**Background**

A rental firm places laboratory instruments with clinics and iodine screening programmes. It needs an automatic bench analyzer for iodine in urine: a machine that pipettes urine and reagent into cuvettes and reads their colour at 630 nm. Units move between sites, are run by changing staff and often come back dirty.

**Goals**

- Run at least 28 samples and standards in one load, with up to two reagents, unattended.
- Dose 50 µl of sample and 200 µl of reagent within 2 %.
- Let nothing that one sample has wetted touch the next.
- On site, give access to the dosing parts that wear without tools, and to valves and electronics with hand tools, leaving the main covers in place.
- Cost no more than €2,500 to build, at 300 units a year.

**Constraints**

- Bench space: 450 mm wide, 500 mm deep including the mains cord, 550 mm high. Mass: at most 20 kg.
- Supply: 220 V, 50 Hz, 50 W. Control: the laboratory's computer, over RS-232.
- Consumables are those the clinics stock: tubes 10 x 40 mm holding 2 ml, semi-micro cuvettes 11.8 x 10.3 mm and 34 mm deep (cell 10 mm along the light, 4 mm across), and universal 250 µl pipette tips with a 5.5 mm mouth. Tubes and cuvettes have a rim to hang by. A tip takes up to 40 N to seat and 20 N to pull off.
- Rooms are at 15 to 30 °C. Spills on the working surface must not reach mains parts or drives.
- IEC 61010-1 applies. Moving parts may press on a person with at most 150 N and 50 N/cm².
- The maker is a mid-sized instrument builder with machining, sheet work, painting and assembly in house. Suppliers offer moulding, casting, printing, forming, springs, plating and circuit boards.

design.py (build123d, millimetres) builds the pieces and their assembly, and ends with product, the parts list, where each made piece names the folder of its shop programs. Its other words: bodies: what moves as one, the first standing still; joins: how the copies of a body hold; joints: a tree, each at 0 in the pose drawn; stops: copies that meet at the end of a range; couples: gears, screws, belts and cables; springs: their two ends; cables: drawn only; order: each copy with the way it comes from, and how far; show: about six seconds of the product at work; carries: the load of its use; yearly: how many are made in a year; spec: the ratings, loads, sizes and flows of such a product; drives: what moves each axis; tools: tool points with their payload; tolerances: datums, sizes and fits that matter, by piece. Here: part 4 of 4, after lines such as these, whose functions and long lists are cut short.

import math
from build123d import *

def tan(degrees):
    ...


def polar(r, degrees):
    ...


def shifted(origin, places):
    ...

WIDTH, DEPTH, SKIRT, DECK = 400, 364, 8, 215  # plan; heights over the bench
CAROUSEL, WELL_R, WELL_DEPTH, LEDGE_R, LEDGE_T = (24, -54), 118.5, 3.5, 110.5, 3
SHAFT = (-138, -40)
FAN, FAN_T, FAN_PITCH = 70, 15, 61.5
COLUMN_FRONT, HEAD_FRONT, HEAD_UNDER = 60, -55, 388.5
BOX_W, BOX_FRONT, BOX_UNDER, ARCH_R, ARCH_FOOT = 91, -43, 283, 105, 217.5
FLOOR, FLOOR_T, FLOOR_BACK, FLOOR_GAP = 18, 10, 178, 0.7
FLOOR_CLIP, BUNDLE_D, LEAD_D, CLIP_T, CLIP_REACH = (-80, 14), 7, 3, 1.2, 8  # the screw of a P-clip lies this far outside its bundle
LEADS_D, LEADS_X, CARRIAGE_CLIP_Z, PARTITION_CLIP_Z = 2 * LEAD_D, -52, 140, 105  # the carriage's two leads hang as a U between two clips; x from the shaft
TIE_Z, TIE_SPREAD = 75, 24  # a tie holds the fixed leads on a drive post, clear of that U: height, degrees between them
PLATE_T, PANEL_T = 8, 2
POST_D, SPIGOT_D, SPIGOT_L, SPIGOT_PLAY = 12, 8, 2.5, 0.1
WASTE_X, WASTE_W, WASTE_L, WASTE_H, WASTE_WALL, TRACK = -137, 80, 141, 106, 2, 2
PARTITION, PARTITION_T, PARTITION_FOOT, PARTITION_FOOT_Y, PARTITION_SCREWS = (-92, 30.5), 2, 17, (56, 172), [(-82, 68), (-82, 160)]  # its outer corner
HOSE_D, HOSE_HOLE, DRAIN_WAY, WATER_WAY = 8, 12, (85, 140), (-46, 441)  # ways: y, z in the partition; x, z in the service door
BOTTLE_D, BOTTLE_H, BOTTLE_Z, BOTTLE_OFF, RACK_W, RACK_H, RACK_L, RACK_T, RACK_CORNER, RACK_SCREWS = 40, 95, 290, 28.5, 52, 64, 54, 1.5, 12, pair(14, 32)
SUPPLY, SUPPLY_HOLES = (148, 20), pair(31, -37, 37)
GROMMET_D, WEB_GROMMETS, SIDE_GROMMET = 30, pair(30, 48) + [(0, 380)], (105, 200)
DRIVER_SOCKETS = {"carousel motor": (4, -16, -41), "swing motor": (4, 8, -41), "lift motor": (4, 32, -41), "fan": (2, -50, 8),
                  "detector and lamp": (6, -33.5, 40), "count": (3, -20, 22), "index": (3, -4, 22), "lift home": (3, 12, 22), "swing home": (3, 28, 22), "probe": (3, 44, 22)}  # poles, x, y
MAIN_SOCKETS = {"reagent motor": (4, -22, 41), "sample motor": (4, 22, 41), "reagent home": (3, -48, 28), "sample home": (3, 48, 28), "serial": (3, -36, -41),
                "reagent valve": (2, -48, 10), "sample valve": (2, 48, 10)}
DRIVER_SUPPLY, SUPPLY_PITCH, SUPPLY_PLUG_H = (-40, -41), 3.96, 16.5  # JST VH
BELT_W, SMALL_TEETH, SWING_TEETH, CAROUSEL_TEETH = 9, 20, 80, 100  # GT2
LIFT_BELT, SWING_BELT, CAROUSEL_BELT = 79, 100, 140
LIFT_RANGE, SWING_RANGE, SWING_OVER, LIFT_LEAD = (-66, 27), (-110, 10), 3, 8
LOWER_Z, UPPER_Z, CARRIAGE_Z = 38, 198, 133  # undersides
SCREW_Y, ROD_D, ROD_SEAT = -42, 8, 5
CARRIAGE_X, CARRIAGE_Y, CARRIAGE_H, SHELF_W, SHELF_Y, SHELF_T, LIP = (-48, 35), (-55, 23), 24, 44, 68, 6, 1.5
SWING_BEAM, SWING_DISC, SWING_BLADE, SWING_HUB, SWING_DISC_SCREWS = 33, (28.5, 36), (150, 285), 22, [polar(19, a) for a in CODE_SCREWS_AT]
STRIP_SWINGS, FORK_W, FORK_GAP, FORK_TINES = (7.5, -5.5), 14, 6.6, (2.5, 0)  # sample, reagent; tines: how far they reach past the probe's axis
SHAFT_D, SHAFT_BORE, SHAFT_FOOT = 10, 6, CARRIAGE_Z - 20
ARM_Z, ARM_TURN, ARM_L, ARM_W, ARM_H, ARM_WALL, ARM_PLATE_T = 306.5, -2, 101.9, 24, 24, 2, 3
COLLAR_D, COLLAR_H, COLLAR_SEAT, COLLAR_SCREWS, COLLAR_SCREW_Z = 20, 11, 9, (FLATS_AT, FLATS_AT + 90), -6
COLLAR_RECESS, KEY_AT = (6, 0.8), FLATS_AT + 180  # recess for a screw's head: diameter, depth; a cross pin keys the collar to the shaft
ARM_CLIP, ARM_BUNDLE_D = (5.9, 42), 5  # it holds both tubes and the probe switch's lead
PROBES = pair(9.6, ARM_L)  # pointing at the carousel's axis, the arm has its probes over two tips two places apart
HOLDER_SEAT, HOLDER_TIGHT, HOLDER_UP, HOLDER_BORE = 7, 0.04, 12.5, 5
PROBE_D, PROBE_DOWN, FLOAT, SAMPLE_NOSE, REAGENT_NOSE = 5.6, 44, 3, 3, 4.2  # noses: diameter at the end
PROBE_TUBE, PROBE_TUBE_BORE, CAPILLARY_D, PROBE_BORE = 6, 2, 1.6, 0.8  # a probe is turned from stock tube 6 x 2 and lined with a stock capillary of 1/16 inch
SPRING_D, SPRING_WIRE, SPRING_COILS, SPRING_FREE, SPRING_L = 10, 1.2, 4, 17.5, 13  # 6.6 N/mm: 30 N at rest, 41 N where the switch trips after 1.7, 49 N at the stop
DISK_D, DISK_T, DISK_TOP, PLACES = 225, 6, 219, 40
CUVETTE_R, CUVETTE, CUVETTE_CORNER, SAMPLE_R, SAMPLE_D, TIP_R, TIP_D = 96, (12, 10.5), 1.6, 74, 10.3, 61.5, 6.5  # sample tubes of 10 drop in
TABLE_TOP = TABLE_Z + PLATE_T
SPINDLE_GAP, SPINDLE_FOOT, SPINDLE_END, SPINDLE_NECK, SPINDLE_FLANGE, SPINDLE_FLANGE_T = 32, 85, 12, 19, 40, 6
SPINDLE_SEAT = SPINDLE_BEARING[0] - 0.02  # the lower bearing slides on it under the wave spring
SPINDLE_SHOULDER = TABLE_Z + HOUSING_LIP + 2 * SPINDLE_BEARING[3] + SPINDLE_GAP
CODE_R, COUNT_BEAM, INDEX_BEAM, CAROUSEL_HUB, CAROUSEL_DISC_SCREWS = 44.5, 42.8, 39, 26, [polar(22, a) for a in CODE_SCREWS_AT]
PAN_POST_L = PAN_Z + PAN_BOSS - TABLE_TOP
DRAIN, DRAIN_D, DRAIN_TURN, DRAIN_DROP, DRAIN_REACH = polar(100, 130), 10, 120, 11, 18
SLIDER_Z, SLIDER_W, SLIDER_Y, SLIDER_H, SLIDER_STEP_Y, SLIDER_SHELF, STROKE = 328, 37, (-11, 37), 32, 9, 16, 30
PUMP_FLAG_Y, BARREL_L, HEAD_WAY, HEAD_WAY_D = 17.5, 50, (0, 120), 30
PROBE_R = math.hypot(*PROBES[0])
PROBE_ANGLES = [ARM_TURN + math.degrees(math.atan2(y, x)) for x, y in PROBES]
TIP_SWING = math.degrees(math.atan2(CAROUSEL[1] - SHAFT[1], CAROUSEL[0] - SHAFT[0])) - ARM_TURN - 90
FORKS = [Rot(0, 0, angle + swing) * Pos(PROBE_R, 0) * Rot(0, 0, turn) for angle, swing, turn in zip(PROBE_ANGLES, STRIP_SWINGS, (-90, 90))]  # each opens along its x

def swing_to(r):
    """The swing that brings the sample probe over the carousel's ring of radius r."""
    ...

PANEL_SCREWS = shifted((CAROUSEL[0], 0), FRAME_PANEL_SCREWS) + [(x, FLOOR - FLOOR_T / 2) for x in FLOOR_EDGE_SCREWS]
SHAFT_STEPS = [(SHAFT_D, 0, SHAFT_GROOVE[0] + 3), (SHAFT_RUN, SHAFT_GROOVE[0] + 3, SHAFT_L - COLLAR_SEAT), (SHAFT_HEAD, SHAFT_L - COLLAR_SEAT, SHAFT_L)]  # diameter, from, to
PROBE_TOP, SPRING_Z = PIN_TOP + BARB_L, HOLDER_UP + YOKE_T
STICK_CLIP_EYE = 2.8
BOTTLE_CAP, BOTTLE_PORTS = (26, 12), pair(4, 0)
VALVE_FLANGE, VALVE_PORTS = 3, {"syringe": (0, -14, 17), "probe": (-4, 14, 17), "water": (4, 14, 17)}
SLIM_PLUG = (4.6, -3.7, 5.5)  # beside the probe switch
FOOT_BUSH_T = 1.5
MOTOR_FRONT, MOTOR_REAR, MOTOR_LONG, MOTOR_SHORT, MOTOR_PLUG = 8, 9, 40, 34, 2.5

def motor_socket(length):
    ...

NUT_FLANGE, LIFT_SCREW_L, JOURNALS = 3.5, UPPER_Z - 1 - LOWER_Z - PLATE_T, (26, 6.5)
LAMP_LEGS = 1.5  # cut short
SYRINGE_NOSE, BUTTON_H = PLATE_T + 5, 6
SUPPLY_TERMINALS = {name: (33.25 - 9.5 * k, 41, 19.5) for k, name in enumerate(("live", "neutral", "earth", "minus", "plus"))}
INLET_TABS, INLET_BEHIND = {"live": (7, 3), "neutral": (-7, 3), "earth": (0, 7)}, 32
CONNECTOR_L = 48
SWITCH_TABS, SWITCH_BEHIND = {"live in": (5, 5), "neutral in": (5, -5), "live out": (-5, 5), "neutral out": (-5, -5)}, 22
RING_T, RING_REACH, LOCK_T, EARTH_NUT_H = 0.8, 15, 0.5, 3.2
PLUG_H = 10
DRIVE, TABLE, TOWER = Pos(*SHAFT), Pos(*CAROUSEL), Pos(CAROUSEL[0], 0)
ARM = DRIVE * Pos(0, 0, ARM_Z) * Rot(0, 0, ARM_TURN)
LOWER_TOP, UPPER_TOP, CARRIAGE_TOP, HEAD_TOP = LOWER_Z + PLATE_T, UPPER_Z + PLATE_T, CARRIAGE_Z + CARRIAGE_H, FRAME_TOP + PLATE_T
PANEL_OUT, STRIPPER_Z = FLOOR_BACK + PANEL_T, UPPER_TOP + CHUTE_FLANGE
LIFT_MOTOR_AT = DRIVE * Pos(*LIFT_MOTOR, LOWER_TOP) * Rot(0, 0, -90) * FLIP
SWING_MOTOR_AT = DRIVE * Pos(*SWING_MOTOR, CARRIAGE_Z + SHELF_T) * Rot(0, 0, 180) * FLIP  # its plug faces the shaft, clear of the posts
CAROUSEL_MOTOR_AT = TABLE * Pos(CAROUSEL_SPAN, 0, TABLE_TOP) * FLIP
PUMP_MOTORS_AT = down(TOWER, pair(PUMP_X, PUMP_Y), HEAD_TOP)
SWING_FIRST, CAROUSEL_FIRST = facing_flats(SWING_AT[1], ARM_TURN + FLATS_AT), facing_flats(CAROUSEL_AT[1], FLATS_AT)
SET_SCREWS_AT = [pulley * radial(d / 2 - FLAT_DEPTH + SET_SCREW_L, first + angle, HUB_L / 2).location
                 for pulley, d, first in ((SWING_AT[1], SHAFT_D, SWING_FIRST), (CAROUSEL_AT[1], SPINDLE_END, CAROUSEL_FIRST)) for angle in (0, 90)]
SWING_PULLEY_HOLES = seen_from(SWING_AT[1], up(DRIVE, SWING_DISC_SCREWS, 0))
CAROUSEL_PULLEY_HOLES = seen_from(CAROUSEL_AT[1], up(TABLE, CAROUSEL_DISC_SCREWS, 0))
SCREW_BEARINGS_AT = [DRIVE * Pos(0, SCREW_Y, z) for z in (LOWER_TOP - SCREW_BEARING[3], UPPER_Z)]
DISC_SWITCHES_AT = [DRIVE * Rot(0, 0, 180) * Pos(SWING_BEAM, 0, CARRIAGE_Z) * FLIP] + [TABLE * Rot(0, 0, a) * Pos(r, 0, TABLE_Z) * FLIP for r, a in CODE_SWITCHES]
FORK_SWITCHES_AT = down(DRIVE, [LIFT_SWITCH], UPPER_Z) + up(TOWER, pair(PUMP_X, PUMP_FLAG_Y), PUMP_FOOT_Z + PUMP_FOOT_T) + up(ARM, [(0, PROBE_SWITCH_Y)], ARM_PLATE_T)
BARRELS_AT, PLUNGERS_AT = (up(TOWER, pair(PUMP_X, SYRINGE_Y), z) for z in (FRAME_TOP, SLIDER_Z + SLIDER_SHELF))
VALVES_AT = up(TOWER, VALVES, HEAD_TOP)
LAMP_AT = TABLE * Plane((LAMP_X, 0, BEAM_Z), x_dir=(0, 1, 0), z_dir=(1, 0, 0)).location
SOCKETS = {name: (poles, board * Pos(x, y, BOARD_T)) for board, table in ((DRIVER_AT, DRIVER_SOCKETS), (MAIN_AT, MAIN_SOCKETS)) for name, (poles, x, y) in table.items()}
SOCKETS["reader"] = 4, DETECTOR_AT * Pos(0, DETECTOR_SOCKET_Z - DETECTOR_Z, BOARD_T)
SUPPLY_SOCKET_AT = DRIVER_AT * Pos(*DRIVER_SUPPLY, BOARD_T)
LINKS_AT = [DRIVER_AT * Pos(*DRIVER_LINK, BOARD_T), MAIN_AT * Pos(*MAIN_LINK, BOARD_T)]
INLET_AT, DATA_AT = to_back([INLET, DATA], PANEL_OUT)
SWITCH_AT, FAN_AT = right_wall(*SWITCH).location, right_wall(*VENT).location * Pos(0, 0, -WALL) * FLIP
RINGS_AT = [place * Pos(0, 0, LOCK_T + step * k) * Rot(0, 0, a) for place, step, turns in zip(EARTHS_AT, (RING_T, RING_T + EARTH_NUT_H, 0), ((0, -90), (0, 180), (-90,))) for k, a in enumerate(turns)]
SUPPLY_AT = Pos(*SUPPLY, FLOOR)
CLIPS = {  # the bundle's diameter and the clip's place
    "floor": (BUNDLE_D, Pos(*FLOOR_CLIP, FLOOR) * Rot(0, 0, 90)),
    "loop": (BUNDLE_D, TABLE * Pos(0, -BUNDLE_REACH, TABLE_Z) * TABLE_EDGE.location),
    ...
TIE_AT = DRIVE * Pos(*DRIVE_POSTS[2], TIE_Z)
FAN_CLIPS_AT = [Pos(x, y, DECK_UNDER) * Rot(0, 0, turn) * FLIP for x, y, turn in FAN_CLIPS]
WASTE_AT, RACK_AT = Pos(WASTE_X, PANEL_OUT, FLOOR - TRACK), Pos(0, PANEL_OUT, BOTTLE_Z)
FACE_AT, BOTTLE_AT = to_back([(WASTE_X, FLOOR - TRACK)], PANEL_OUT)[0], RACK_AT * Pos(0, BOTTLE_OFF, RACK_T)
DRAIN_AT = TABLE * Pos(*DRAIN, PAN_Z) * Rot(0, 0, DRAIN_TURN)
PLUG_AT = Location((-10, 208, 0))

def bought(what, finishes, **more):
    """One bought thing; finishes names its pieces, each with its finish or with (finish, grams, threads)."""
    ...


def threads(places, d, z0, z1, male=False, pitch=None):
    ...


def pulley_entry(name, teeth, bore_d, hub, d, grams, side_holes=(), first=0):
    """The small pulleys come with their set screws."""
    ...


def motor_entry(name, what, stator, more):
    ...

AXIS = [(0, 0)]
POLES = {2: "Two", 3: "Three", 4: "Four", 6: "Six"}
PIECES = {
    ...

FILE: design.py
    **bought("nylon cable bush with a flange and a rounded mouth, for a 6 mm hole, 8 long", {"Shaft foot bush": "white plastic"}, material="pa66"),
    **bought("nylon cable tie 2.5 x 100", {"Cable tie": "black plastic"}, material="pa66", flexible=True),
    **bought("self-adhesive nylon wire clip, 13 x 13, for 3 mm", {"Fan wire clip": "white plastic"}, material="pa66"),
    **bought("rubber foot 20 x 8, screw hole M4, 9 kg", {"Foot": ("black rubber", 2.3)}, material="rubber"),
    **bought("rubber foot 20 x 8, screw hole M4, 9 kg", {"Foot washer": ("zinc steel", 0.6)}, material="zinc steel"),
    **{k: v for name, d, grams in (("Bundle clip", BUNDLE_D, 0.7), ("Lead clip", LEADS_D, 0.6), ("Arm clip", ARM_BUNDLE_D, 0.6))
       for k, v in bought(f"nylon P-clip {d} mm, 10 wide, M4, black", {name: ("black plastic", grams)}, material="pa6", flexible=True).items()},
    **bought("D-sub jack screw, hexagon 5 x 4.8, M3 x 7", {"Jack screw": ("nickel", 1, threads(AXIS, 3, 0, -7, True))}, material="brass"),
    **bought("hexagon standoff M4 x 55, male and female", dict.fromkeys(("Pan standoff", "Clip standoff"), ("brass", 17.5, threads(AXIS, 4, 0, -7, True) + threads(AXIS, 4, PAN_POST_L, PAN_POST_L - 11)))),
    **bought("lead screw Tr8 x 8, four starts, with ends of 6 and brass nut", {"Lift screw": ("stainless steel", 58, threads(AXIS, 8, 0, LIFT_SCREW_L, True, 2)), "Lift nut": ("brass", 14, threads(AXIS, 8, -10, 5, pitch=2))}),
    **motor_entry("Axis motor", "two-phase hybrid stepper 17HS4401, frame 42 x 40, 1.7 A, 0.42 N m, with six-pole socket", 223, {"Axis motor shaft": ("ground steel", 4)}),
    **motor_entry("Swing motor", "two-phase hybrid stepper 17HS3401, frame 42 x 34, 1.3 A, 0.26 N m, with six-pole socket", 163, {"Swing motor shaft": ("ground steel", 4)}),
    **motor_entry("Pump motor", "lead screw stepper motor 17 x 34, Tr8 x 2, 100 long, 0.26 N m", 163,
                  {"Pump screw": ("stainless steel", 35, threads(AXIS, 8, 3, 100, True, 2)), "Pump nut": ("brass", 14, threads(AXIS, 8, -10, 5, pitch=2))}),
    **pulley_entry("Motor pulley", SMALL_TEETH, 5, 16, 3, 7), **pulley_entry("Screw pulley", SMALL_TEETH, 6, 16, 3, 6.5),
    **pulley_entry("Swing pulley", SWING_TEETH, SHAFT_D, SWING_HUB, 4, 68, SWING_PULLEY_HOLES, SWING_FIRST),
    **pulley_entry("Carousel pulley", CAROUSEL_TEETH, SPINDLE_END, CAROUSEL_HUB, 4, 108, CAROUSEL_PULLEY_HOLES, CAROUSEL_FIRST),
    **{k: v for name, n in (("Lift belt", LIFT_BELT), ("Swing belt", SWING_BELT), ("Carousel belt", CAROUSEL_BELT))
       for k, v in bought(f"timing belt GT2, 9 wide, endless, {2 * n} long, {n} teeth", {name: ("black rubber", round(n / 45, 1))}, material="rubber", flexible=True).items()},
    **{k: v for name, size, grams in (("Sample", 100, 3), ("Reagent", 250, 4)) for k, v in bought(f"gas-tight glass syringe {size} microlitres, 30 stroke, PTFE seal, M6 nose with a 1.5 mm hose stub", {
        f"{name} syringe barrel": ("clear", 12, threads(AXIS, 6, 0, PLATE_T, True)), f"{name} syringe plunger": ("stainless steel", grams, threads(AXIS, 3, 0, 5))}).items()},
    **bought("slotted optical home switch 5 V, 3 mm gap", {"Optical home switch": ("black plastic", 1.5)}), **bought("slotted optical home switch 5 V, T shape, 5 mm gap", {"Optical disc switch": ("black plastic", 3)}),
    **bought("LED 3 mm, 630 nm, 20 mA", {"Reader LED": ("red plastic", 0.2)}),
    **{k: v for n, word in POLES.items() for k, v in bought(f"JST XH header and plug, {n} poles, 3 A", {f"{word}-pole socket and plug": ("white plastic", 0.3 * n)}).items()},
    **bought("JST VH header and plug, 2 poles, 10 A, for 0.33 to 1.25 mm2 and 1.7 to 3 over the insulation", {"Supply socket and plug": ("white plastic", 1.5)}),
    **bought("IDC box header and plug, 20 poles", {"Link socket and plug": ("dark grey plastic", 4)}),
    **bought("enclosed switching mains supply 24 V 50 W, 2.2 A, 99 x 82 x 30", {"Power supply": ("aluminium", 230, threads(SUPPLY_HOLES, 3, 0, 2.5))}, material="aluminium"),
    **bought("IEC appliance inlet C14, 250 V, with filter and 2 A fuse, screwed, 4.8 mm tabs", {"Mains inlet": ("black plastic", 35)}, material="pa6"),
    **bought("mains cord connector C13, 10 A 250 V", {"Cord connector": ("black plastic", 30)}, material="PVC"), **bought("earthed mains plug, 10 A 250 V", {"Mains plug": ("black plastic", 40)}, material="PVC"),
    **bought("D-sub socket, 9 poles, RS-232", {"Data socket": ("zinc steel", 7)}),
    **bought("lit rocker switch 27 x 23, cut-out 24 x 20, 2-pole, 6 A, 230 V", {"Mains switch housing": ("black plastic", 7), "Mains switch rocker": ("red plastic", 2)}, material="pa66"),
    **bought("axial fan 70 x 70 x 15, 24 V 2 W, 40 m3/h", {"Fan frame": ("black plastic", 30), "Fan rotor": ("black plastic", 22)}, material="pbt, glass-filled"),
    **bought("toothed lock washer DIN 6798 A M4", {"Toothed lock washer": "zinc steel"}, material="spring steel"),
    **bought("ring terminal M4, 1.5 mm2", {"Earth ring terminal": ("tin", 0.7)}, material="copper"),
}


def c(name, first=1, last=None):
    """Copies of a piece, by their numbers."""
    return [f"{name}-{k}" for k in range(first, (last or first) + 1)]


def one(*names):
    return [f"{name}-1" for name in names]


def motor(name, k=1):
    return [f"{name} {part}-{k}" for part in ("caps", "stator", "plug")]


def pulley(name, k=1):
    return [f"{name}-{k}", f"{name} set screws-{k}"]


def rings(name, k):
    return [f"{name} outer ring-{k}", f"{name} inner ring-{k}"]


def socket(name):
    poles = SOCKETS[name][0]
    number = [key for key, (n, _) in SOCKETS.items() if n == poles].index(name) + 1
    return f"{POLES[poles]}-pole socket and plug-{number}"


def at(place, *offset):
    return [round(v, 2) for v in (place * Pos(*offset)).position]


def pump_body(k, name):
    return c("Pump slider", k) + c("Pump nut", k) + c("Nut screw", 2 * k + 1, 2 * k + 2) + c("Home flag", k + 1) + c("Flag screw", 2 * k + 1, 2 * k + 2) + c("Plunger screw", k) + one(f"{name} syringe plunger")


BODIES = {
    "frame": one("Base plate"),
    "carriage": one("Carriage", "Lift nut", "Carriage spacer", "Swing belt", "Home flag", "Optical disc switch", "Lead clip") + c("Clip screw", 5) + c("Ball bush", 1, 2) + c("Nut screw", 1, 2) + c("Shaft bearing outer ring", 1, 2)
    + c("Stop pin", 1, 2) + motor("Swing motor") + c("Swing motor screw", 1, 4) + c("Bearing keeper", 3, 4) + c("Keeper screw", 3, 4) + c("Flag screw", 1, 2) + c("Switch screw", 7, 8),
    "arm": one("Arm shaft", "Shaft circlip", "Shaft shim", "Shaft foot bush", "Swing code disc", "Arm collar", "Collar pin", "Key pin", "Arm plate", "Collar nut", "Cable bush", "Arm cover", "Probe switch", "Probe switch plug") + one("Swing pulley") + c("Pulley set screw", 1, 2) + c("Shaft bearing inner ring", 1, 2)
    + c("Code disc screw", 1, 3) + c("Collar screw", 1, 2) + c("Cover screw", 1, 2) + c("Probe switch screw", 1, 2) + c("Probe holder", 1, 2) + one("Probe spring", "Spring post", "Spring post screw", "Arm clip") + c("Clip screw", 7),
    "probes": one("Probe yoke", "Sample probe", "Reagent probe") + c("Probe capillary", 1, 2) + c("Probe nut", 1, 2),
    "carousel": one("Spindle", "Cup pin", "Wave spring", "Carousel code disc", "Cup", "Carousel disk") + one("Carousel pulley") + c("Pulley set screw", 3, 4) + c("Spindle bearing inner ring", 1, 2) + c("Code disc screw", 4, 6) + c("Cup screw", 1, 3) + c("Disk screw", 1, 4),
    "lift screw": one("Lift screw", "Screw shim") + pulley("Screw pulley") + c("Screw bearing inner ring", 1, 2),
    "lift rotor": c("Axis motor shaft", 1) + pulley("Motor pulley", 1), "carousel rotor": c("Axis motor shaft", 2) + pulley("Motor pulley", 2), "swing rotor": one("Swing motor shaft") + pulley("Motor pulley", 3),
    "sample plunger": pump_body(1, "Sample"), "reagent plunger": pump_body(2, "Reagent"), "sample rotor": c("Pump screw", 1), "reagent rotor": c("Pump screw", 2),
    "waste box": one("Waste box", "Waste box end", "Waste box face", "Waste box magnet"),
}
UP, DOWN, BACK, FRONT, RIGHT, LEFT = [0, 0, 1], [0, 0, -1], [0, 1, 0], [0, -1, 0], [1, 0, 0], [-1, 0, 0]


def joint(name, kind, base, moves, place, **more):
    return {"name": name, "type": kind, "on": base, "moves": moves, "at": [*map(float, place.position)], "axis": UP, **more}


JOINTS = [
    joint("lift", "slide", "frame", "carriage", DRIVE * Pos(0, SCREW_Y, CARRIAGE_Z), range=list(LIFT_RANGE)),
    joint("swing", "hinge", "carriage", "arm", DRIVE * Pos(0, 0, CARRIAGE_TOP), range=list(SWING_RANGE)),
    joint("carousel", "hinge", "frame", "carousel", TABLE * Pos(0, 0, SPINDLE_SHOULDER)),
    joint("probe float", "slide", "arm", "probes", ARM * Pos(0, ARM_L), range=[0, FLOAT]),
    joint("lift screw", "hinge", "frame", "lift screw", SCREW_BEARINGS_AT[0]), joint("lift rotor", "hinge", "frame", "lift rotor", LIFT_MOTOR_AT),
    joint("swing rotor", "hinge", "carriage", "swing rotor", SWING_MOTOR_AT), joint("carousel rotor", "hinge", "frame", "carousel rotor", CAROUSEL_MOTOR_AT),
    *[j for name, slider, rotor in zip(("sample", "reagent"), PLUNGERS_AT, PUMP_MOTORS_AT) for j in (
        joint(f"{name} plunger", "slide", "frame", f"{name} plunger", slider, range=[-STROKE / 2, STROKE / 2]), joint(f"{name} rotor", "hinge", "frame", f"{name} rotor", rotor))],
    joint("waste box", "slide", "frame", "waste box", WASTE_AT, axis=BACK, range=[0, WASTE_L + 15], comes_out=True),  # its magnet holds it on the steel panel
]
COUPLES = [
    {"follows": "lift screw", "drive": "lift", "ratio": -360 / LIFT_LEAD, "between": one("Lift screw", "Lift nut"), "unit": True},
    {"follows": "lift rotor", "drive": "lift screw", "between": ["Motor pulley-1", "Screw pulley-1"], "belt": "Lift belt-1"},
    {"follows": "swing rotor", "drive": "swing", "between": ["Motor pulley-3", "Swing pulley-1"], "belt": "Swing belt-1"},
    {"follows": "carousel rotor", "drive": "carousel", "between": ["Motor pulley-2", "Carousel pulley-1"], "belt": "Carousel belt-1"},
    *[{"follows": f"{name} rotor", "drive": f"{name} plunger", "ratio": -180, "between": c("Pump screw", k) + c("Pump nut", k), "unit": True} for k, name in ((1, "sample"), (2, "reagent"))],
]

# A probe that meets something ends the descent at 45 N: a gate on the driver board blocks downward steps while the probe switch is tripped or unplugged.
# The arm works in the open, so hands keep off the deck while it runs.
DRIVES = [
    {"joint": "lift", "by": ["Axis motor stator-1", "Axis motor shaft-1"], "rated": 45, "peak": 70, "speed": 60},
    {"joint": "swing", "by": one("Swing motor stator", "Swing motor shaft"), "rated": 0.5, "peak": 0.9, "speed": 150},
    {"joint": "carousel", "by": ["Axis motor stator-2", "Axis motor shaft-2"], "rated": 1.0, "peak": 1.2, "speed": 90},
    *[{"joint": f"{name} plunger", "by": c("Pump motor stator", k) + c("Pump screw", k), "rated": 32, "peak": 64, "speed": 15} for k, name in ((1, "sample"), (2, "reagent"))],
]


def joined(kind, others, *bases):
    return [[other, bases[k * len(bases) // len(others)], kind] for k, other in enumerate(others)]


JOINS = [
    *joined("glue", c("Shell block", 1, 4) + one("Deck"), "Base shell-1"), *joined("glue", one("Curb"), "Deck-1"),  # ABS is joined with solvent cement
    *joined("glue", c("Shell block", 5, 8) + one("Right tower side", "Left tower side"), "Tower cover-1"), *joined("glue", one("Hanging box") + c("Box spacer", 1, 2), "Box floor-1"),
    *joined("glue", c("Fan wire clip", 1, 2), "Deck-1"), *joined("glue", c("Probe capillary", 1, 2), *one("Sample probe", "Reagent probe")),  # the capillaries are potted in epoxy from end to end
    *joined("glue", one("Waste box end", "Waste box face"), "Waste box-1"), *joined("glue", one("Waste box magnet"), "Waste box face-1"), *joined("glue", one("Drain elbow"), "Drip pan-1"),
    *joined("press", c("Insert", 1, 8), *c("Shell block", 1, 8)),  # knurled and melted in
    *joined("snap", one("Deck bush", "Mains switch housing"), *one("Deck", "Base shell")), *joined("snap", c("Grommet", 1, 4), "Tower frame-1"),
    *joined("snap", c("Hose grommet", 1, 2), *one("Partition", "Service door")), *joined("rests", one("Water bottle"), "Bottle rack-1"),
    *joined("press", c("Board standoff", 1, 8) + c("Clinch nut", 1, 16), "Tower frame-1"),
    *joined("press", one("Earth stud"), "Rear panel-1"), *joined("press", c("Clinch nut", 17, 18), "Service door-1"), *joined("press", c("Clinch nut", 19), "Partition-1"),
    *joined("press", one("Cord connector"), "Mains inlet-1"),  # plugged in, and pulled out by hand
    *joined("press", c("Buffer", 1, 2), *c("Guide rod", 1, 2)), *joined("press", c("Buffer", 3, 4), *c("Guide rod", 1, 2)),
    *joined("press", c("Lower pump stop", 1, 4), *c("Pump rod", 1, 4)), *joined("press", c("Upper pump stop", 1, 4), *c("Pump rod", 1, 4)),
    *joined("press", one("Guide bush"), "Upper drive plate-1"),  # it is sold 0.03 over size
    *joined("press", c("Screw bearing inner ring", 1, 2), "Lift screw-1"),  # inner rings have a light transition fit; shoulders, clips and hubs locate them
    *joined("tie", one("Cable tie"), "Drive post-3"),
    *joined("glue", c("Ball bush", 1, 2), "Carriage-1"), *joined("glue", c("Spindle bearing inner ring", 2), "Spindle-1"),  # retaining compound
    *joined("press", c("Stop pin", 1, 2), "Carriage-1"), *joined("press", c("Shaft bearing inner ring", 1, 2) + one("Shaft foot bush"), "Arm shaft-1"),
    *joined("snap", one("Shaft circlip", "Housing circlip"), *one("Arm shaft", "Spindle housing")),
    *joined("press", one("Cup pin"), "Spindle-1"), *joined("press", c("Reader pin", 1, 2), "Carousel plate-1"),
    *joined("press", c("Probe holder", 1, 2), "Arm plate-1"), *joined("press", one("Collar pin", "Key pin", "Cable bush"), "Arm collar-1"), *joined("glue", one("Reader LED"), "Reader block-1"),
    *joined("solder", [socket(name) for name in DRIVER_SOCKETS] + one("Link socket and plug", "Supply socket and plug"), "Driver board-1"),
    *joined("solder", [socket(name) for name in MAIN_SOCKETS] + c("Link socket and plug", 2), "Main board-1"), *joined("solder", [socket("reader")], "Detector board-1"),
]


def put(copies, way=None, travel=40):
    return {"put": copies, **({"from": [round(v, 5) for v in way], "travel": travel} if way else {})}


def steps(*items):
    return [step for item in items for step in (item if isinstance(item, tuple) else [item])]


def group(name, way, travel, *items):
    """Built aside, then put in."""
    return {"group": name, "steps": steps(*items)}, put(["@" + name], way, travel)


def wound(belt):
    """An endless belt is laid over its pulleys with the motor slid inward, which is then pulled tight"""
    return {"put": one(belt), "in_place": "wound"}


def each_in_turn(copies, way, travel=40):
    return tuple(put([copy], way, travel) for copy in copies)


def way_of(place, x=0, y=0, z=1):
    return list((place * Pos(x, y, z)).position - place.position)


def set_screws(*numbers):
    return tuple(put(c("Pulley set screw", k), way_of(SET_SCREWS_AT[k - 1]), 12) for k in numbers)


def pump_steps(k, name):
    return (put(motor("Pump motor", k) + c("Pump screw", k) + c("Pump nut", k), UP, 130), put(c("Motor screw", 4 * k + 5, 4 * k + 8), DOWN, 110),
            put(one(f"{name} syringe barrel", f"{name} syringe plunger"), DOWN, 100),
            *group(f"{name.lower()} slider", DOWN, 70, put(c("Pump slider", k)), put(c("Home flag", k + 1), DOWN), put(c("Flag screw", 2 * k + 1, 2 * k + 2), DOWN)),
            put(c("Nut screw", 2 * k + 1, 2 * k + 2), UP, 15), put(c("Plunger screw", k), DOWN))


ORDER = steps(
    put(one("Base plate")), *[put(c("Foot", k) + c("Foot washer", k), DOWN) for k in (1, 2, 3, 4)], put(c("Foot screw", 1, 4), DOWN),
    put(one("Power supply"), UP), put(c("Supply screw", 1, 4), DOWN),
    each_in_turn(c("Toothed lock washer", 1) + c("Earth ring terminal", 1, 2) + c("Earth screw", 1) + c("Toothed lock washer", 3) + c("Earth ring terminal", 5) + c("Earth screw", 2), UP),
    put(one("Clip standoff"), UP), put(c("Bundle clip", 3, 4), UP), put(c("Clip screw", 3, 4), UP),  # with the sleeved mains wires in them
    group("partition", UP, 40, put(one("Partition")), put(c("Clinch nut", 19), BACK), put(c("Hose grommet", 1), RIGHT)), put(c("Partition screw", 1, 2), UP),
    group("carousel drive", UP, 60,
          put(one("Carousel plate")), put(c("Reader pin", 1, 2), UP), put(c("Carousel post", 1, 4), DOWN), put(c("Post screw", 13, 16), UP),
          group("spindle housing", UP, 30, put(one("Spindle housing")), put(rings("Spindle bearing", 1), UP, 70), put(one("Spindle spacer"), UP, 60), put(rings("Spindle bearing", 2), UP), put(one("Housing circlip"), UP)),
          put(c("Housing screw", 1, 3), UP, 70), put(motor("Axis motor", 2) + c("Axis motor shaft", 2), UP, 80), put(c("Motor screw", 5, 8), DOWN, 100), put(pulley("Motor pulley", 2), DOWN, 100),
          group("reader", UP, 70, put(one("Reader block")), put(one("Reader LED"), LEFT), group("detector", RIGHT, 20, put(one("Detector board")), put([socket("reader")], RIGHT)), put(c("Board screw", 9, 10), RIGHT)),
          put(c("Reader screw", 1, 2), DOWN, 110), put(c("Pan standoff", 1, 4), UP, 100), group("pan", UP, 60, put(one("Drip pan")), put(one("Drain elbow"), DOWN)), put(c("Pan screw", 1, 4), UP, 60),
          put(one("Reader hood"), UP), put(c("Hood screw", 1, 2), UP), group("spindle", UP, 130, put(one("Spindle")), put(one("Cup pin"), UP)), put(one("Wave spring"), DOWN, 100),
          group("carousel pulley", DOWN, 100, put(one("Carousel pulley")), put(one("Carousel code disc"), UP), put(c("Code disc screw", 4, 6), UP)), set_screws(3, 4),
          put(c("Optical disc switch", 2), BACK), put(c("Optical disc switch", 3), FRONT), put(c("Switch screw", 9, 12), DOWN, 100), wound("Carousel belt")),
    put(c("Post screw", 9, 12), DOWN), put(c("Drive foot", 1, 6), UP),
    group("arm drive", UP, 200,
          put(one("Lower drive plate")), put(rings("Screw bearing", 1), UP), put(c("Bearing keeper", 1, 2), UP), put(c("Keeper screw", 1, 2), UP),
          put(motor("Axis motor", 1) + c("Axis motor shaft", 1), UP), put(c("Motor screw", 1, 4), DOWN), put(pulley("Motor pulley", 1), DOWN),
          put(c("Guide rod", 1, 2), UP, 60), put(c("Buffer", 1, 2), UP, 170), put(c("Drive post", 1, 4), UP, 170), put(c("Post screw", 1, 4), DOWN),
          group("carriage", UP, 200,
                put(one("Carriage")), put(c("Ball bush", 1, 2), UP), put(c("Stop pin", 1, 2), DOWN), put(rings("Shaft bearing", 1), UP, 50), put(one("Carriage spacer"), UP),
                put(one("Home flag"), UP), put(c("Flag screw", 1, 2), UP), put(c("Lead clip", 1), BACK), put(c("Clip screw", 5), BACK),
                put(motor("Swing motor") + one("Swing motor shaft"), UP, 60), put(c("Swing motor screw", 1, 4), DOWN), put(pulley("Motor pulley", 3), DOWN),
                put(one("Lift screw", "Lift nut"), UP, 170), put(c("Nut screw", 1, 2), UP, 70),
                group("arm shaft", UP, 110, put(one("Arm shaft")), put(one("Shaft circlip"), DOWN, 60), put(rings("Shaft bearing", 2), DOWN, 60), put(one("Shaft foot bush"), DOWN)),
                put(c("Bearing keeper", 3, 4), UP), put(c("Keeper screw", 3, 4), UP), put(one("Shaft shim"), DOWN, 120),
                group("swing pulley", DOWN, 120, put(one("Swing pulley")), put(one("Swing code disc"), UP), put(c("Code disc screw", 1, 3), UP)), set_screws(1, 2),
                put(one("Optical disc switch"), LEFT), put(c("Switch screw", 7, 8), DOWN, 120), wound("Swing belt")),
          put(one("Screw shim"), DOWN), put(pulley("Screw pulley"), DOWN), wound("Lift belt"), put(c("Buffer", 3, 4), UP, 120),
          group("upper plate", UP, 130, put(one("Upper drive plate")), put(rings("Screw bearing", 2), DOWN), put(c("Bearing keeper", 5, 6), DOWN), put(c("Keeper screw", 5, 6), DOWN),
                put(one("Guide bush"), DOWN), put(one("Optical home switch"), DOWN), put(c("Switch screw", 1, 2), DOWN)),
          put(c("Post screw", 5, 8), UP, 120), put(one("Chute"), UP, 60), put(one("Tip stripper"), UP), put(c("Stripper screw", 1, 2), UP)),
    put(c("Drive foot screw", 1, 6), DOWN, 60),
    put(c("Bundle clip", 1), UP, 15), put(c("Clip screw", 1), UP, 20), put(c("Bundle clip", 2), LEFT, 10), put(c("Clip screw", 2), LEFT, 15),  # once tubes and lead are threaded up the shaft
    put(c("Lead clip", 2), FRONT, 10), put(c("Clip screw", 6), FRONT, 12), {"put": one("Cable tie"), "in_place": "tied"},
    group("tower frame", UP, 300,
          put(one("Tower frame")), put(c("Clinch nut", 1, 4), UP, 15), put(c("Clinch nut", 5, 8), DOWN, 15), put(c("Clinch nut", 9, 16), FRONT, 15),
          put(c("Board standoff", 1, 8), FRONT), put(c("Grommet", 1, 3), FRONT), put(c("Grommet", 4), RIGHT),
          group("driver board", BACK, 110, put(one("Driver board")), put([socket(name) for name in DRIVER_SOCKETS] + one("Link socket and plug", "Supply socket and plug"), BACK)),
          group("main board", BACK, 110, put(one("Main board")), put([socket(name) for name in MAIN_SOCKETS] + c("Link socket and plug", 2), BACK)), put(c("Board screw", 1, 8), BACK, 110)),
    put(c("Frame screw", 1, 4), DOWN),
    group("shell", UP, 420,
          put(one("Base shell")), put(one("Deck"), UP), put(one("Curb"), UP), put(c("Fan wire clip", 1, 2), DOWN), *[group(f"block {k}", DOWN, 40, put(c("Shell block", k)), put(c("Insert", k), DOWN)) for k in (1, 2, 3, 4)],
          put(one("Fan frame", "Fan rotor"), way_of(FAN_AT), 30), put(c("Fan screw", 1, 4), way_of(SWITCH_AT), 30), put(c("Fan nut", 1, 4), way_of(FAN_AT), 20),
          put(one("Mains switch housing", "Mains switch rocker"), way_of(SWITCH_AT))),
    put(c("Shell screw", 1, 4), DOWN), put(one("Deck bush"), UP, 110),
    group("arm", UP, 70,  # the two tubes and the slim plug pass up through the collar
          put(one("Arm plate")), put(c("Probe holder", 1, 2), DOWN), put(one("Probe switch", "Probe switch plug"), UP), put(c("Probe switch screw", 1, 2), UP),
          group("collar", DOWN, 30, put(one("Arm collar")), put(one("Collar pin"), UP), put(one("Key pin"), [*polar(1, ARM_TURN + KEY_AT), 0], 20)),
          put(one("Collar nut"), UP), put(one("Cable bush"), UP),
          *[group(name.lower(), DOWN, 40, put(one(name)), put(c("Probe capillary", k), UP, 70)) for k, name in enumerate(("Sample probe", "Reagent probe"), 1)],
          each_in_turn(one("Probe yoke") + c("Probe nut", 1, 2) + one("Probe spring", "Spring post"), UP), put(one("Spring post screw"), DOWN)),
    *[put(c("Collar screw", k), [*polar(1, ARM_TURN + a), 0], 20) for k, a in enumerate(COLLAR_SCREWS, 1)],
    put(one("Arm clip"), UP), put(c("Clip screw", 7), UP), put(one("Arm cover"), UP), put(c("Cover screw", 1, 2), DOWN, 30),
    group("pumps", UP, 150,
          put(one("Head plate")), put(c("Pump rod", 1, 4), DOWN, 130), put(c("Upper rod screw", 1, 4), UP), put(c("Upper pump stop", 1, 4), DOWN, 130),
          pump_steps(1, "Sample"), pump_steps(2, "Reagent"), put(c("Lower pump stop", 1, 4), DOWN),
          group("pump foot", DOWN, 30, put(one("Pump foot")), put(c("Optical home switch", 2, 3), UP), put(c("Switch screw", 3, 6), UP)), put(c("Rod screw", 1, 4), DOWN),
          put(c("Valve", 1, 2), UP, 50), put(c("Valve screw", 1, 4), UP, 50)),
    put(c("Frame screw", 5, 8), UP, 60),
    group("tower cover", FRONT, 260,
          put(one("Tower cover")), put(one("Right tower side"), RIGHT), put(one("Left tower side"), LEFT),
          *[group(f"block {k}", BACK, 120, put(c("Shell block", k)), put(c("Insert", k), BACK)) for k in (5, 6, 7, 8)]),
    put(c("Tower screw", 1, 4), BACK, 120),
    {"group": "carousel", "steps": [put(one("Cup")), put(one("Carousel disk"), UP), put(c("Disk screw", 1, 4), UP)]},
    {"put": ["@carousel"], "path": [[0, 0, 6], [0, -52, 0], [0, 0, 33], [0, -200, 0]]},  # it slips in under the tower's head
    put(c("Cup screw", 1, 3), UP, 70), put(one("Guard"), UP), put(c("Guard screw", 1, 2), UP),
    {"group": "box", "steps": [put(one("Box floor")), put(c("Box spacer", 1, 2), UP), put(one("Hanging box"), FRONT, 130)]},
    {"put": ["@box"], "turn": {"at": [CAROUSEL[0], COLUMN_FRONT, ARCH_FOOT], "axis": RIGHT, "angle": 20}, "path": [[0, 0, 8], [0, -70, 0], [0, 0, 12], [0, -150, 0]]},  # it comes in tilted, over the cup, and swings up
    put(c("Thumb screw", 1, 2), DOWN, 20),
    group("rear panel", BACK, 50,
          put(one("Rear panel")), put(one("Earth stud"), BACK), put(one("Clip bolt"), BACK), put(c("Bundle clip", 5), FRONT), put(one("Clip nut"), FRONT),
          each_in_turn(c("Toothed lock washer", 2) + c("Earth ring terminal", 3) + c("Earth nut", 1) + c("Earth ring terminal", 4) + c("Earth nut", 2), FRONT),
          put(one("Mains inlet"), BACK), put(c("Inlet screw", 1, 2), BACK), put(one("Data socket"), BACK), put(c("Jack screw", 1, 2), BACK), put(c("Socket nut", 1, 4), FRONT)),
    put(c("Panel screw", 1, len(PANEL_SCREWS)), BACK),
    group("service door", BACK, 50, put(one("Service door")), put(c("Clinch nut", 17, 18), FRONT), put(c("Hose grommet", 2), BACK), put(one("Bottle rack"), BACK), put(c("Rack screw", 1, 2), BACK, 60)),
    put(c("Door screw", 1, 4), BACK), put(one("Water bottle"), UP, 60), put(one("Hatch"), DOWN), put(c("Hatch screw", 1, 4), DOWN),
    group("waste box", BACK, 170, put(one("Waste box")), put(one("Waste box end"), FRONT), put(one("Waste box face"), BACK), put(one("Waste box magnet"), BACK)),
    put(one("Cord connector"), BACK), put(one("Mains plug"), BACK),
)


def cable(d, finish, *corners):
    """A cable round its corners, each a point on the frame, (body, point) or (body, point, radius); bends have five diameters' radius where there is room."""
    stations = [(*corner, 5 * d)[:3] if isinstance(corner[0], str) else ("frame", corner, 5 * d) for corner in corners]
    points = [Vector(*point) for _, point, _ in stations]
    ways = [(b - a).normalized() for a, b in zip(points, points[1:])]
    wanted = [0] + [r * tan(a.get_angle(b) / 2) for a, b, (_, _, r) in zip(ways, ways[1:], stations[1:])] + [0]
    room = [(b - a).length / max(wanted[k] + wanted[k + 1], 0.001) for k, (a, b) in enumerate(zip(points, points[1:]))]
    through = [(stations[0][0], points[0], ways[0])]
    for k in range(1, len(points) - 1):
        cut = wanted[k] * min(1, room[k - 1], room[k])
        through += [(stations[k][0], points[k] - ways[k - 1] * cut, ways[k - 1]), (stations[k][0], points[k] + ways[k] * cut, ways[k])]
    through.append((stations[-1][0], points[-1], ways[-1]))
    kept = [through[0]] + [b for a, b in zip(through, through[1:]) if (b[1] - a[1]).length > 0.5]
    return {"d": d, "finish": finish, "through": [[body, [round(v, 2) for v in point], [round(v, 3) for v in way]] for body, point, way in kept]}


def leaving(place, *offsets, body="frame"):
    return [(body, at(place, *offset)) for offset in offsets]


def from_motor(place, length, run, body="frame"):
    return leaving(place * motor_socket(length), (0, -MOTOR_PLUG, 0), (0, -MOTOR_PLUG - run, 0), body=body)


def to_socket(name, lane, pole=0):
    """The last stretch of a lead: along its lane behind the boards, then into its plug, or one pole of it."""
    x, y, z = at(SOCKETS[name][1], 1.25 * pole, 0, PLUG_H)
    return [(x, lane, z), (x, y, z)]


def through_web(side, dx, dz, front, lane):
    x, z = CAROUSEL[0] + WEB_GROMMETS[side][0] + dx, WEB_GROMMETS[side][1] + dz
    return [(x, front, z), (x, lane, z)]


def through_side(dy, dz, outside, inside):
    return [(x, SIDE_GROMMET[0] + dy, SIDE_GROMMET[1] + dz) for x in (outside, inside)]


def through_head(dx, dy, *heights):
    return [(CAROUSEL[0] + HEAD_WAY[0] + dx, HEAD_WAY[1] + dy, z) for z in heights]


def terminal(name, rise):
    x, y, z = SUPPLY_TERMINALS[name]
    return leaving(SUPPLY_AT, (x, y, z + rise), (x, y, z))


def from_switch(name, run):
    return leaving(SWITCH_AT, (*SWITCH_TABS[name], -SWITCH_BEHIND), (*SWITCH_TABS[name], -SWITCH_BEHIND - run))


def from_inlet(name, run):
    return leaving(INLET_AT, (*INLET_TABS[name], -INLET_BEHIND), (*INLET_TABS[name], -INLET_BEHIND - run))


def from_ring(k, run):
    return leaving(RINGS_AT[k], (RING_REACH, 0, 2), (RING_REACH + run, 0, 2))


def through_clip(name, start, end, dx=0, dz=0, body="frame"):
    """Straight through a clip, from and to places along its y, so far off the bundle's middle."""
    d, place = CLIPS[name]
    return leaving(place, *[(dx, y, CLIP_T + d / 2 + dz) for y in (start, end)], body=body)


def along_floor(x, slot):
    """Down the post, along the base plate and through its clip, in one of three places (-1, 0, 1) round the bundle."""
    tied = polar((POST_D + LEAD_D) / 2, 180 - TIE_SPREAD * slot)
    return leaving(TIE_AT, (*tied, 6), (*tied, -6)) + through_clip("floor", FLOOR_CLIP[0] - x, -20, *polar(1.9, 90 - 120 * slot))


def corners(stations, r):
    return [(body, point, r) for body, point in stations]


LEADS_R = (PARTITION[1] - SHAFT[1] - CARRIAGE_Y[1] - LEADS_D - 2 * CLIP_T) / 2
LEADS_BOTTOM = FLOOR + 12 - LIFT_RANGE[0] / 2


def carriage_loop(dx):
    """One of the carriage's leads: down through its clip, as a free U behind the carriage, and up through the clip on the partition."""
    moving, fixed = through_clip("carriage", -23, 6, dx, body="carriage"), through_clip("partition", 0, 22 - 2 * dx, dx)
    return [*corners(moving, 3.5 * LEAD_D), *[("frame", (*point[:2], LEADS_BOTTOM), LEADS_R) for _, point in (moving[1], fixed[0])], fixed[1]]


def mains_loop(dx=0, dz=0):
    """Up through the rear panel's clip, over in a free bow and down to the clip on the base plate; the panel comes 180 off on it."""
    panel, floor = through_clip("panel", 16, -48 - dx, -dx, dz), through_clip("rocker", 27 + dx, -9, dz, -dx)
    x, y, _ = floor[0][1]
    return [panel[0], *corners([panel[1], ("frame", (x, y, panel[1][1][2]))], 30 + dx), *corners(floor, 3 * BUNDLE_D + dx)]


def supply_sleeve(dx=0):
    return through_clip("supply", 10, -16, dx)


LOOP_LEG = through_clip("loop", 0, 0)[0][1]
LOOP_R = math.dist(SHAFT, LOOP_LEG[:2]) / 2
LOOP_BOTTOM = SKIRT + BUNDLE_D / 2 + 1.5 - LIFT_RANGE[0] / 2  # it moves half as far as the lift, and ends in the base plate's window


def hanging_loop(dx, dy):
    """From the shaft's foot as a free U to the clip on the carousel plate."""
    (sx, sy), (lx, ly, lz), z = shifted(SHAFT, [(dx, dy)])[0], LOOP_LEG, LOOP_BOTTOM + dx
    return [("arm", (sx, sy, SHAFT_FOOT - FOOT_BUSH_T - 1)), ("frame", (sx, sy, z), LOOP_R - dx), ("frame", (lx - dx, ly + dy, z), LOOP_R - dx), (lx - dx, ly + dy, lz + 7)]


def down_the_shaft(dx, dy):
    """From the arm through the hollow shaft and the loop, and over the carousel plate."""
    x, y, z = LOOP_LEG[0] - dx, LOOP_LEG[1] + dy, 130 - 1.5 * dy
    return [("arm", (SHAFT[0] + dx, SHAFT[1] + dy, ARM_Z + 19 - dy), 8.2 - dy), *hanging_loop(dx, dy), (x, y, z), (x + 20, y + 60 + 3 * dx, z)]


# Liquid: each syringe is switched by its valve to the water bottle or to its probe. Both lines stand full of water up to the nose, and are flushed
# into the waste box; sample and reagent only enter the tips. Tubes are polyurethane 1.8 x 1.0, pushed 3 over the stubs but drawn up to them
TUBE = 1.8, "clear"


def from_valve(k, port, run):
    x, y, z = VALVE_PORTS[port]
    return leaving(VALVES_AT[k], (x, y, z), (x, y + math.copysign(run, y), z))


def tubes(k, side):
    px, lane, high = PROBES[k][0], HEAD_WAY[1] + 38, at(VALVES_AT[k], *VALVE_PORTS["probe"])[2]
    nose, port, (x, z) = at(BARRELS_AT[k], 0, 0, SYRINGE_NOSE), at(BOTTLE_AT, *BOTTLE_PORTS[k], 0), WATER_WAY
    return [cable(*TUBE, *leaving(ARM, (px, ARM_L, PROBE_TOP), (px, ARM_L, PROBE_TOP + 6.5), body="probes"), *leaving(ARM, (px * 0.45, ARM_L - 11, 18.5), (7.2, 68, 18.5 + side), body="arm"),
                  *through_clip("arm", -10, 10, -1.25, side * 0.95, "arm"), *leaving(ARM, (7 + side, 16, 16.5 + side), body="arm"),
                  *down_the_shaft(side * 1.05, 1.35), *through_web(0, -4 + side * 1.2, -8, 52 + side * 1.5, lane), (CAROUSEL[0] + side * 4, lane, 380), *through_head(side * 4, 8, 400, high + 20), *from_valve(k, "probe", 16)[::-1]),
            cable(*TUBE, *from_valve(k, "syringe", 117), (*nose[:2], high), nose),
            cable(*TUBE, *from_valve(k, "water", 21 + 3 * side), (x + side * 1.2, 166, z + 2 * side), (x + side * 1.2, 196, z), (*port[:2], port[2] + BOTTLE_H + 25), (*port[:2], port[2] + 3))]


def pump_home(k, side, name):
    x, y, z = at(FORK_SWITCHES_AT[k], side * 3.2, 4, 5)
    return cable(*SIGNAL_LEAD, (x, y, z), (x + side * 5, y + 4, z), (x + side * 5, 56, z), (x + side * 5, 56, 350), *through_web_top(side, 118), *to_socket(name, 118))


def through_web_top(side, lane):
    return [(CAROUSEL[0] + side * 4, y, WEB_GROMMETS[2][1]) for y in (56, lane)]


# Supply rails
#   220 V, 2 A fuse: cord, inlet, two-pole rocker, supply (0.75 mm2); earth from the inlet to a nut of its own on the rear panel, on to base plate and supply.
#     The mains wires run in two clipped sleeves, right of the tower frame, where no other wire goes. They end on the tabs of inlet and rocker; their insulated, locking receptacles are left out
#   24 V, 2.2 A: supply to the driver board (0.75 mm2, JST VH), on through the link cable to the main board. Its minus is earthed at a screw of its own. The rocker cuts every drive; there is no stop button.
#   5 V, 0.5 A: one converter on each large board, for logic, optical switches, LED and detector.
# Loads and inputs
#   Lift, swing and carousel motors: TMC2209 modules on the driver board, 0.55, 1.15 and 1.0 A rms a phase and half that at rest (0.9 W each at most), four-core leads.
#   Sample and reagent motors: TMC2209 modules on the main board, 0.45 A rms a phase, four-core leads. Valves (24 V, 0.1 A): a red and a black wire each to switches on the main board.
#   Lift home, swing home, probe, carousel count and index switches: three-core leads to the driver board, on to the controller through the link cable.
#   Pump home switches: three-core leads to the main board. Fan (24 V, 0.1 A) and LED (20 mA, switched): a red and a black wire each to the driver board.
#   Detector and the reader's thermometer: four-core lead with 5 V and I2C; it shares a six-pole plug with the LED's wires, which fits no other socket. Data socket: three-core lead to the main board's RS-232 driver.
MOTOR_LEAD, SIGNAL_LEAD, EARTH_LEAD, SLEEVE = (LEAD_D, "black plastic"), (LEAD_D, "grey plastic"), (2.2, "green plastic"), (BUNDLE_D, "black plastic")
WIRES = ((1, "red plastic"), (-1, "black plastic"))
CABLES = [
    cable(6.5, "black rubber", *leaving(INLET_AT, (0, 5, CONNECTOR_L), (0, 5, CONNECTOR_L + 30)), (85, 258, 25), (50, 208, 15), at(PLUG_AT, 24, 0, 15)),
    cable(2.2, "brown plastic", *from_inlet("live", 16), (168, 134, 80), (171, 172, 88), *mains_loop(-1.3, 0.7), (166, 141, 24), (160, 128, 52), from_switch("live in", 0)[0]),
    cable(2.2, "blue plastic", *from_inlet("neutral", 9), (177, 139, 70), (174, 172, 84), *mains_loop(1.3, 0.7), (170, 141, 21.4), (166, 128, 42), from_switch("neutral in", 0)[0]),
    cable(*EARTH_LEAD, *from_ring(3, 12), *mains_loop(0, -1.5), (166, 138.5, 22.7), (166, 105, 20.5), from_ring(0, 0)[0]),
    cable(*SLEEVE, *mains_loop()), cable(*SLEEVE, *supply_sleeve()),  # PVC sleeving, the mains wires' second insulation
    cable(2.2, "brown plastic", *from_switch("live out", 10), (167.3, 118, 77.7), *supply_sleeve(1.3), *terminal("live", 28)),
    cable(2.2, "blue plastic", *from_switch("neutral out", 14), (164.7, 118, 77.7), *supply_sleeve(-1.3), *terminal("neutral", 28)),
    cable(*EARTH_LEAD, *from_inlet("earth", 10), (134, 146, 90), (118, 158, 100), *from_ring(2, 12)[::-1]),
    cable(*EARTH_LEAD, *from_ring(1, 10), (150, 82, 55), *terminal("earth", 18)),
    cable(*EARTH_LEAD, *from_ring(4, 12), (100, 16, 64), (150, 44, 64), *leaving(SUPPLY_AT * Pos(*SUPPLY_TERMINALS["minus"]), (0, -2.3, 16), (0, -2.3, 0))),
    *[cable(2.2, colour, *terminal(name, rise)[::-1], (100, 57, FLOOR + 19.5 + rise), *through_web(1, dx, dz, 57, 121), *leaving(SUPPLY_SOCKET_AT, *[(-pole * SUPPLY_PITCH / 2, 0, SUPPLY_PLUG_H + run) for run in (21, 0)]))
      for name, (pole, colour), rise, dx, dz in zip(("plus", "minus"), WIRES, (16, 20), (7.5, 5), (4.5, 7))],
    *[cable(1.4, colour, *leaving(FAN_AT, (FAN / 2, pole, 2), (FAN / 2 + 10 + pole, pole, 2)), *leaving(FAN_CLIPS_AT[0], (pole * 0.8, 20, STICK_CLIP_EYE)),
            *leaving(FAN_CLIPS_AT[0], (pole * 0.8, -12, STICK_CLIP_EYE)), *leaving(FAN_CLIPS_AT[1], (pole * 0.8, 12, STICK_CLIP_EYE), (pole * 0.8, -12, STICK_CLIP_EYE)),
            *through_side(pole, pole, 102 + pole, 74 - 1.25 * pole), *to_socket("fan", 112, pole)) for pole, colour in WIRES],
    cable(*MOTOR_LEAD, *from_motor(LIFT_MOTOR_AT, MOTOR_LONG, 42), (-72, -100, 50), (-72, 22, 50), *through_web(0, 0, 6, 22, 112), *to_socket("lift motor", 112)),
    cable(*MOTOR_LEAD, *from_motor(SWING_MOTOR_AT, MOTOR_SHORT, 10, "carriage"), *corners(leaving(DRIVE, (LEADS_X + LEAD_D / 2, 6, CARRIAGE_TOP + 6), body="carriage"), 3.5 * LEAD_D), *carriage_loop(LEAD_D / 2),
          (-180, 8, 124), *along_floor(-180.5, 0), *through_web(0, 5, 2, 40, 117), *to_socket("swing motor", 117)),
    cable(*MOTOR_LEAD, *from_motor(CAROUSEL_MOTOR_AT, MOTOR_LONG, 62), (75, 40, 80), *through_web(1, 6, 0, 40, 112), *to_socket("carousel motor", 112)),
    cable(*SIGNAL_LEAD, *leaving(FORK_SWITCHES_AT[0], (-3.2, 4, 5), (-17, 4, 5)), (-187, -22, 202), (-187, 17, 202), (-178, 18, 160), *along_floor(-184, 1), *through_web(0, -6, 2, 40, 124), *to_socket("lift home", 124)),
    cable(*SIGNAL_LEAD, *leaving(DISC_SWITCHES_AT[0], (13, 0, 7), (22.5, 0, 7), body="carriage"), *leaving(DRIVE, (-55.5, 0, CARRIAGE_TOP + 6), body="carriage"), *carriage_loop(-LEAD_D / 2),
          (-179, 3, 130), *along_floor(-184, -1), *through_web(0, -7, -3, 40, 128), *to_socket("swing home", 128)),
    cable(*SIGNAL_LEAD, *leaving(FORK_SWITCHES_AT[3] * Pos(*SLIM_PLUG), (0, -2.5, 0), (0, -8, 0), body="arm"), *through_clip("arm", -18, 10, 1.05, 0, "arm"), *leaving(ARM, (4.6, 17, 20), body="arm"), *down_the_shaft(0, -1.1),
          *through_web(0, 2, -7, 45, 132), *to_socket("probe", 132)),
    cable(BUNDLE_D, "black plastic", *hanging_loop(0, 0)),  # spiral wrap: the loop bends as one, and in its own plane
    cable(*SIGNAL_LEAD, *leaving(DISC_SWITCHES_AT[1], (13, 0, 7), (35, 0, 7)), *through_web(1, -6, 3, 36, 122), *to_socket("count", 122)),
    cable(*SIGNAL_LEAD, *leaving(DISC_SWITCHES_AT[2], (13, 0, 7), (26, 0, 7), (26, 0, 50)), *through_web(1, -1, 7, 0, 126), *to_socket("index", 126)),
    *[cable(1.2, colour, *leaving(LAMP_AT, (1.25 * pole, 0, -LAMP_LEGS), (1.25 * pole, -40, -LAMP_LEGS), (1.25 * pole, -48 + pole, -5), (16, -50 + pole, -5)), (-58 - pole, 26 + pole, 136),
            *through_web(1, -6 - pole, -4, 30 + pole, 130 + pole), *to_socket("detector and lamp", 130 + pole, 4 - pole)) for pole, colour in WIRES],
    cable(*MOTOR_LEAD, *leaving(SOCKETS["reader"][1], (0, 0, PLUG_H), (0, 0, PLUG_H + 22)), (-8, 34, 140), *through_web(1, 0, -6, 36, 136), *to_socket("detector and lamp", 136, -2)),
    cable(6.5, "grey plastic", *leaving(LINKS_AT[0], (0, 0, PLUG_H + 4), (0, 0, 56)), *leaving(LINKS_AT[1], (0, 0, 56), (0, 0, PLUG_H + 4))),
    cable(*MOTOR_LEAD, *leaving(DATA_AT, (0, 0, -8), (0, 0, -26)), (45, 154, 95), (75, 154, 95), (75, 154, 262), *to_socket("serial", 125)),  # its slack outlasts that of the mains loop
    *[cable(*MOTOR_LEAD, *from_motor(place, MOTOR_SHORT, 40), *through_head(side * 7, -5, 452, 385), *to_socket(name, 115)) for place, side, name in zip(PUMP_MOTORS_AT, (-1, 1), ("sample motor", "reagent motor"))],
    *[cable(1.2, colour, *leaving(place, (-side * 8.5, 0, 34 + pole), (-side * 20, 0, 34 + pole)), *through_head(side * 10, 3 + pole, 458 + pole, 385), *to_socket(name, 123 + pole, pole))
      for place, side, name in zip(VALVES_AT, (-1, 1), ("sample valve", "reagent valve")) for pole, colour in WIRES],
    pump_home(1, -1, "sample home"), pump_home(2, 1, "reagent home"), *tubes(0, -1), *tubes(1, 1),
    cable(HOSE_D, "clear", *leaving(DRAIN_AT, (DRAIN_REACH, 0, -DRAIN_DROP), (DRAIN_REACH + 8, 0, -DRAIN_DROP)), *[("frame", (PARTITION[0] + dx, *DRAIN_WAY), 3 * HOSE_D) for dx in (20, -16)]),  # silicone 8 x 6, ending over the waste box
]


def station(r, probe, place):
    """The swing and carousel that bring a probe (0 sample, 1 reagent) over a place of the ring of radius r."""
    swing = TIP_SWING if r == TIP_R else swing_to(r) + PROBE_ANGLES[0] - PROBE_ANGLES[probe]
    x, y = polar(PROBE_R, PROBE_ANGLES[probe] + swing)
    over = math.degrees(math.atan2(SHAFT[1] + y - CAROUSEL[1], SHAFT[0] + x - CAROUSEL[0])) % 360
    return {"swing": round(swing, 1), "carousel": round(over - 360 * place / PLACES, 1)}


def move(seconds, **joints):
    return {"move": {name.replace("_", " "): value for name, value in joints.items()}, "seconds": seconds}


#   Tips hang in the inner ring with their mouths 15 over the disk, as one row of 34 from place 16 round to 9. The sample probe takes from its end and the reagent probe from its start,
#   so the idle probe is always over an empty place, and the spring's whole force seats one tip.
#   Sample tubes and reagent vials (10 x 40, 2 ml, ten doses) hang by a lip in the middle ring, semi-micro cuvettes (11.8 x 10.3 outside) in the outer.
#   A load is 32 samples and standards and four vials of each of two reagents; each reagent has one tip.
TRAVEL, READ_PLACE, SAMPLE_DOSE, REAGENT_DOSE = LIFT_RANGE[1] - 1, 6, 15, 24  # doses: strokes for 50 and 200 microlitres
PICK_UP, STRIP = -36, -62  # lifts at which the probe switch reports a seated tip, and a tip's rim is under its fork


def take_tip(probe, place):
    return [move(0.9, **station(TIP_R, probe, place)), move(1.1, lift=PICK_UP), move(1.1, lift=TRAVEL)]


def strip_tip(probe):
    return [move(0.7, swing=0), move(1.6, lift=STRIP), move(0.2, swing=STRIP_SWINGS[probe]), move(1.6, lift=TRAVEL)]

SHOW = [move(0.9, lift=TRAVEL, sample_plunger=SAMPLE_DOSE / 2, reagent_plunger=REAGENT_DOSE / 2), *take_tip(1, 16),
        move(0.9, **station(SAMPLE_R, 1, 12)), move(1, lift=-32), move(1.6, reagent_plunger=-REAGENT_DOSE / 2), move(1, lift=TRAVEL),  # draws reagent
        move(0.9, **station(CUVETTE_R, 1, READ_PLACE)), move(0.6, lift=-10), move(1.6, reagent_plunger=REAGENT_DOSE / 2), move(0.6, lift=TRAVEL), *strip_tip(1),  # doses it
        *take_tip(0, 9), move(0.7, **station(SAMPLE_R, 0, 10)), move(0.8, lift=-22), move(1, sample_plunger=-SAMPLE_DOSE / 2), move(0.8, lift=TRAVEL),  # draws the sample
        move(0.9, **station(CUVETTE_R, 0, READ_PLACE)), move(0.9, lift=-28),
        *[move(1, sample_plunger=way * SAMPLE_DOSE / 2) for way in (1, -1, 1)], move(0.9, lift=TRAVEL), *strip_tip(0),  # doses it and mixes
        move(1, swing=0, lift=0, carousel=180 - 360 * READ_PLACE / PLACES), move(2.7, carousel=360, sample_plunger=0, reagent_plunger=0)]  # the cuvette passes the reader


def fit(*features):
    return {"features": [{"at": list(place), "d": d, "size": size} for place, d, size in features]}


TOLERANCES = {
    "Arm plate": fit(*[((x, y, ARM_PLATE_T / 2), HOLDER_SEAT, "H6") for x, y in PROBES]),
    "Probe holder": fit(((0, 0, ARM_PLATE_T / 2), HOLDER_SEAT + HOLDER_TIGHT, "js6")),
    "Arm shaft": fit(*[((0, 0, (start + end) / 2 + 3), d, size) for (d, start, end), size in zip(SHAFT_STEPS, ("js5", "h7", "h7"))]),
    "Spindle": fit(((0, 0, TABLE_TOP - SPINDLE_FOOT), SPINDLE_SEAT, "js6")),
}
product = {
    "name": "Automatic biochemistry analyzer for urine iodine, pipetting robot", "yearly": 300,
    "pieces": PIECES, "bodies": BODIES, "joins": JOINS, "joints": JOINTS, "couples": COUPLES, "drives": DRIVES,
    "tools": [{"on": "Sample probe-1", "at": at(ARM, *PROBES[0], -PROBE_DOWN), "payload_kg": 0.005}],
    "stops": [{"joint": "lift", "at": LIFT_RANGE[0], "between": ["Ball bush-1", "Buffer-1"]}, {"joint": "lift", "at": LIFT_RANGE[1], "between": ["Ball bush-1", "Buffer-3"]},
              {"joint": "probe float", "at": 0, "between": one("Probe yoke", "Probe holder")}, {"joint": "probe float", "at": FLOAT, "between": one("Sample probe", "Probe holder")},
              *[{"joint": f"{name} plunger", "at": way * STROKE / 2, "between": c("Pump slider", k) + c(f"{end} pump stop", 2 * k)}
                for k, name in ((1, "sample"), (2, "reagent")) for way, end in ((-1, "Lower"), (1, "Upper"))],
              {"joint": "waste box", "at": 0, "between": one("Waste box face", "Rear panel")}],
    "springs": [{"copy": "Probe spring-1", "from": ["probes", at(ARM, 0, ARM_L, SPRING_Z)], "to": ["arm", at(ARM, 0, ARM_L, SPRING_Z + SPRING_L)]}],
    "carries": [{"on": ["Carousel disk-1"], "newtons": 5}],
    "cables": CABLES, "order": ORDER,
    "show": SHOW, "tolerances": TOLERANCES,
    "spec": {"grams": 20000, "size": [400, 410, 460], "volts": 220, "watts": 50,
             "flows": [{"of": "water", "bar": 0.5, "in": at(ARM, x, y, PROBE_TOP - 1), "out": at(ARM, x, y, 1 - PROBE_DOWN), "bore": PROBE_BORE} for x, y in PROBES],
             "loads": [{"on": "Sample probe-1", "newtons": 40, "way": UP, "at": at(ARM, *PROBES[0], -PROBE_DOWN)},  # seating a tip
                       {"on": "Tip stripper-1", "newtons": 20, "way": UP, "at": at(DRIVE * FORKS[0], 0, FORK_GAP / 2 + 1, STRIPPER_Z)}]},
}
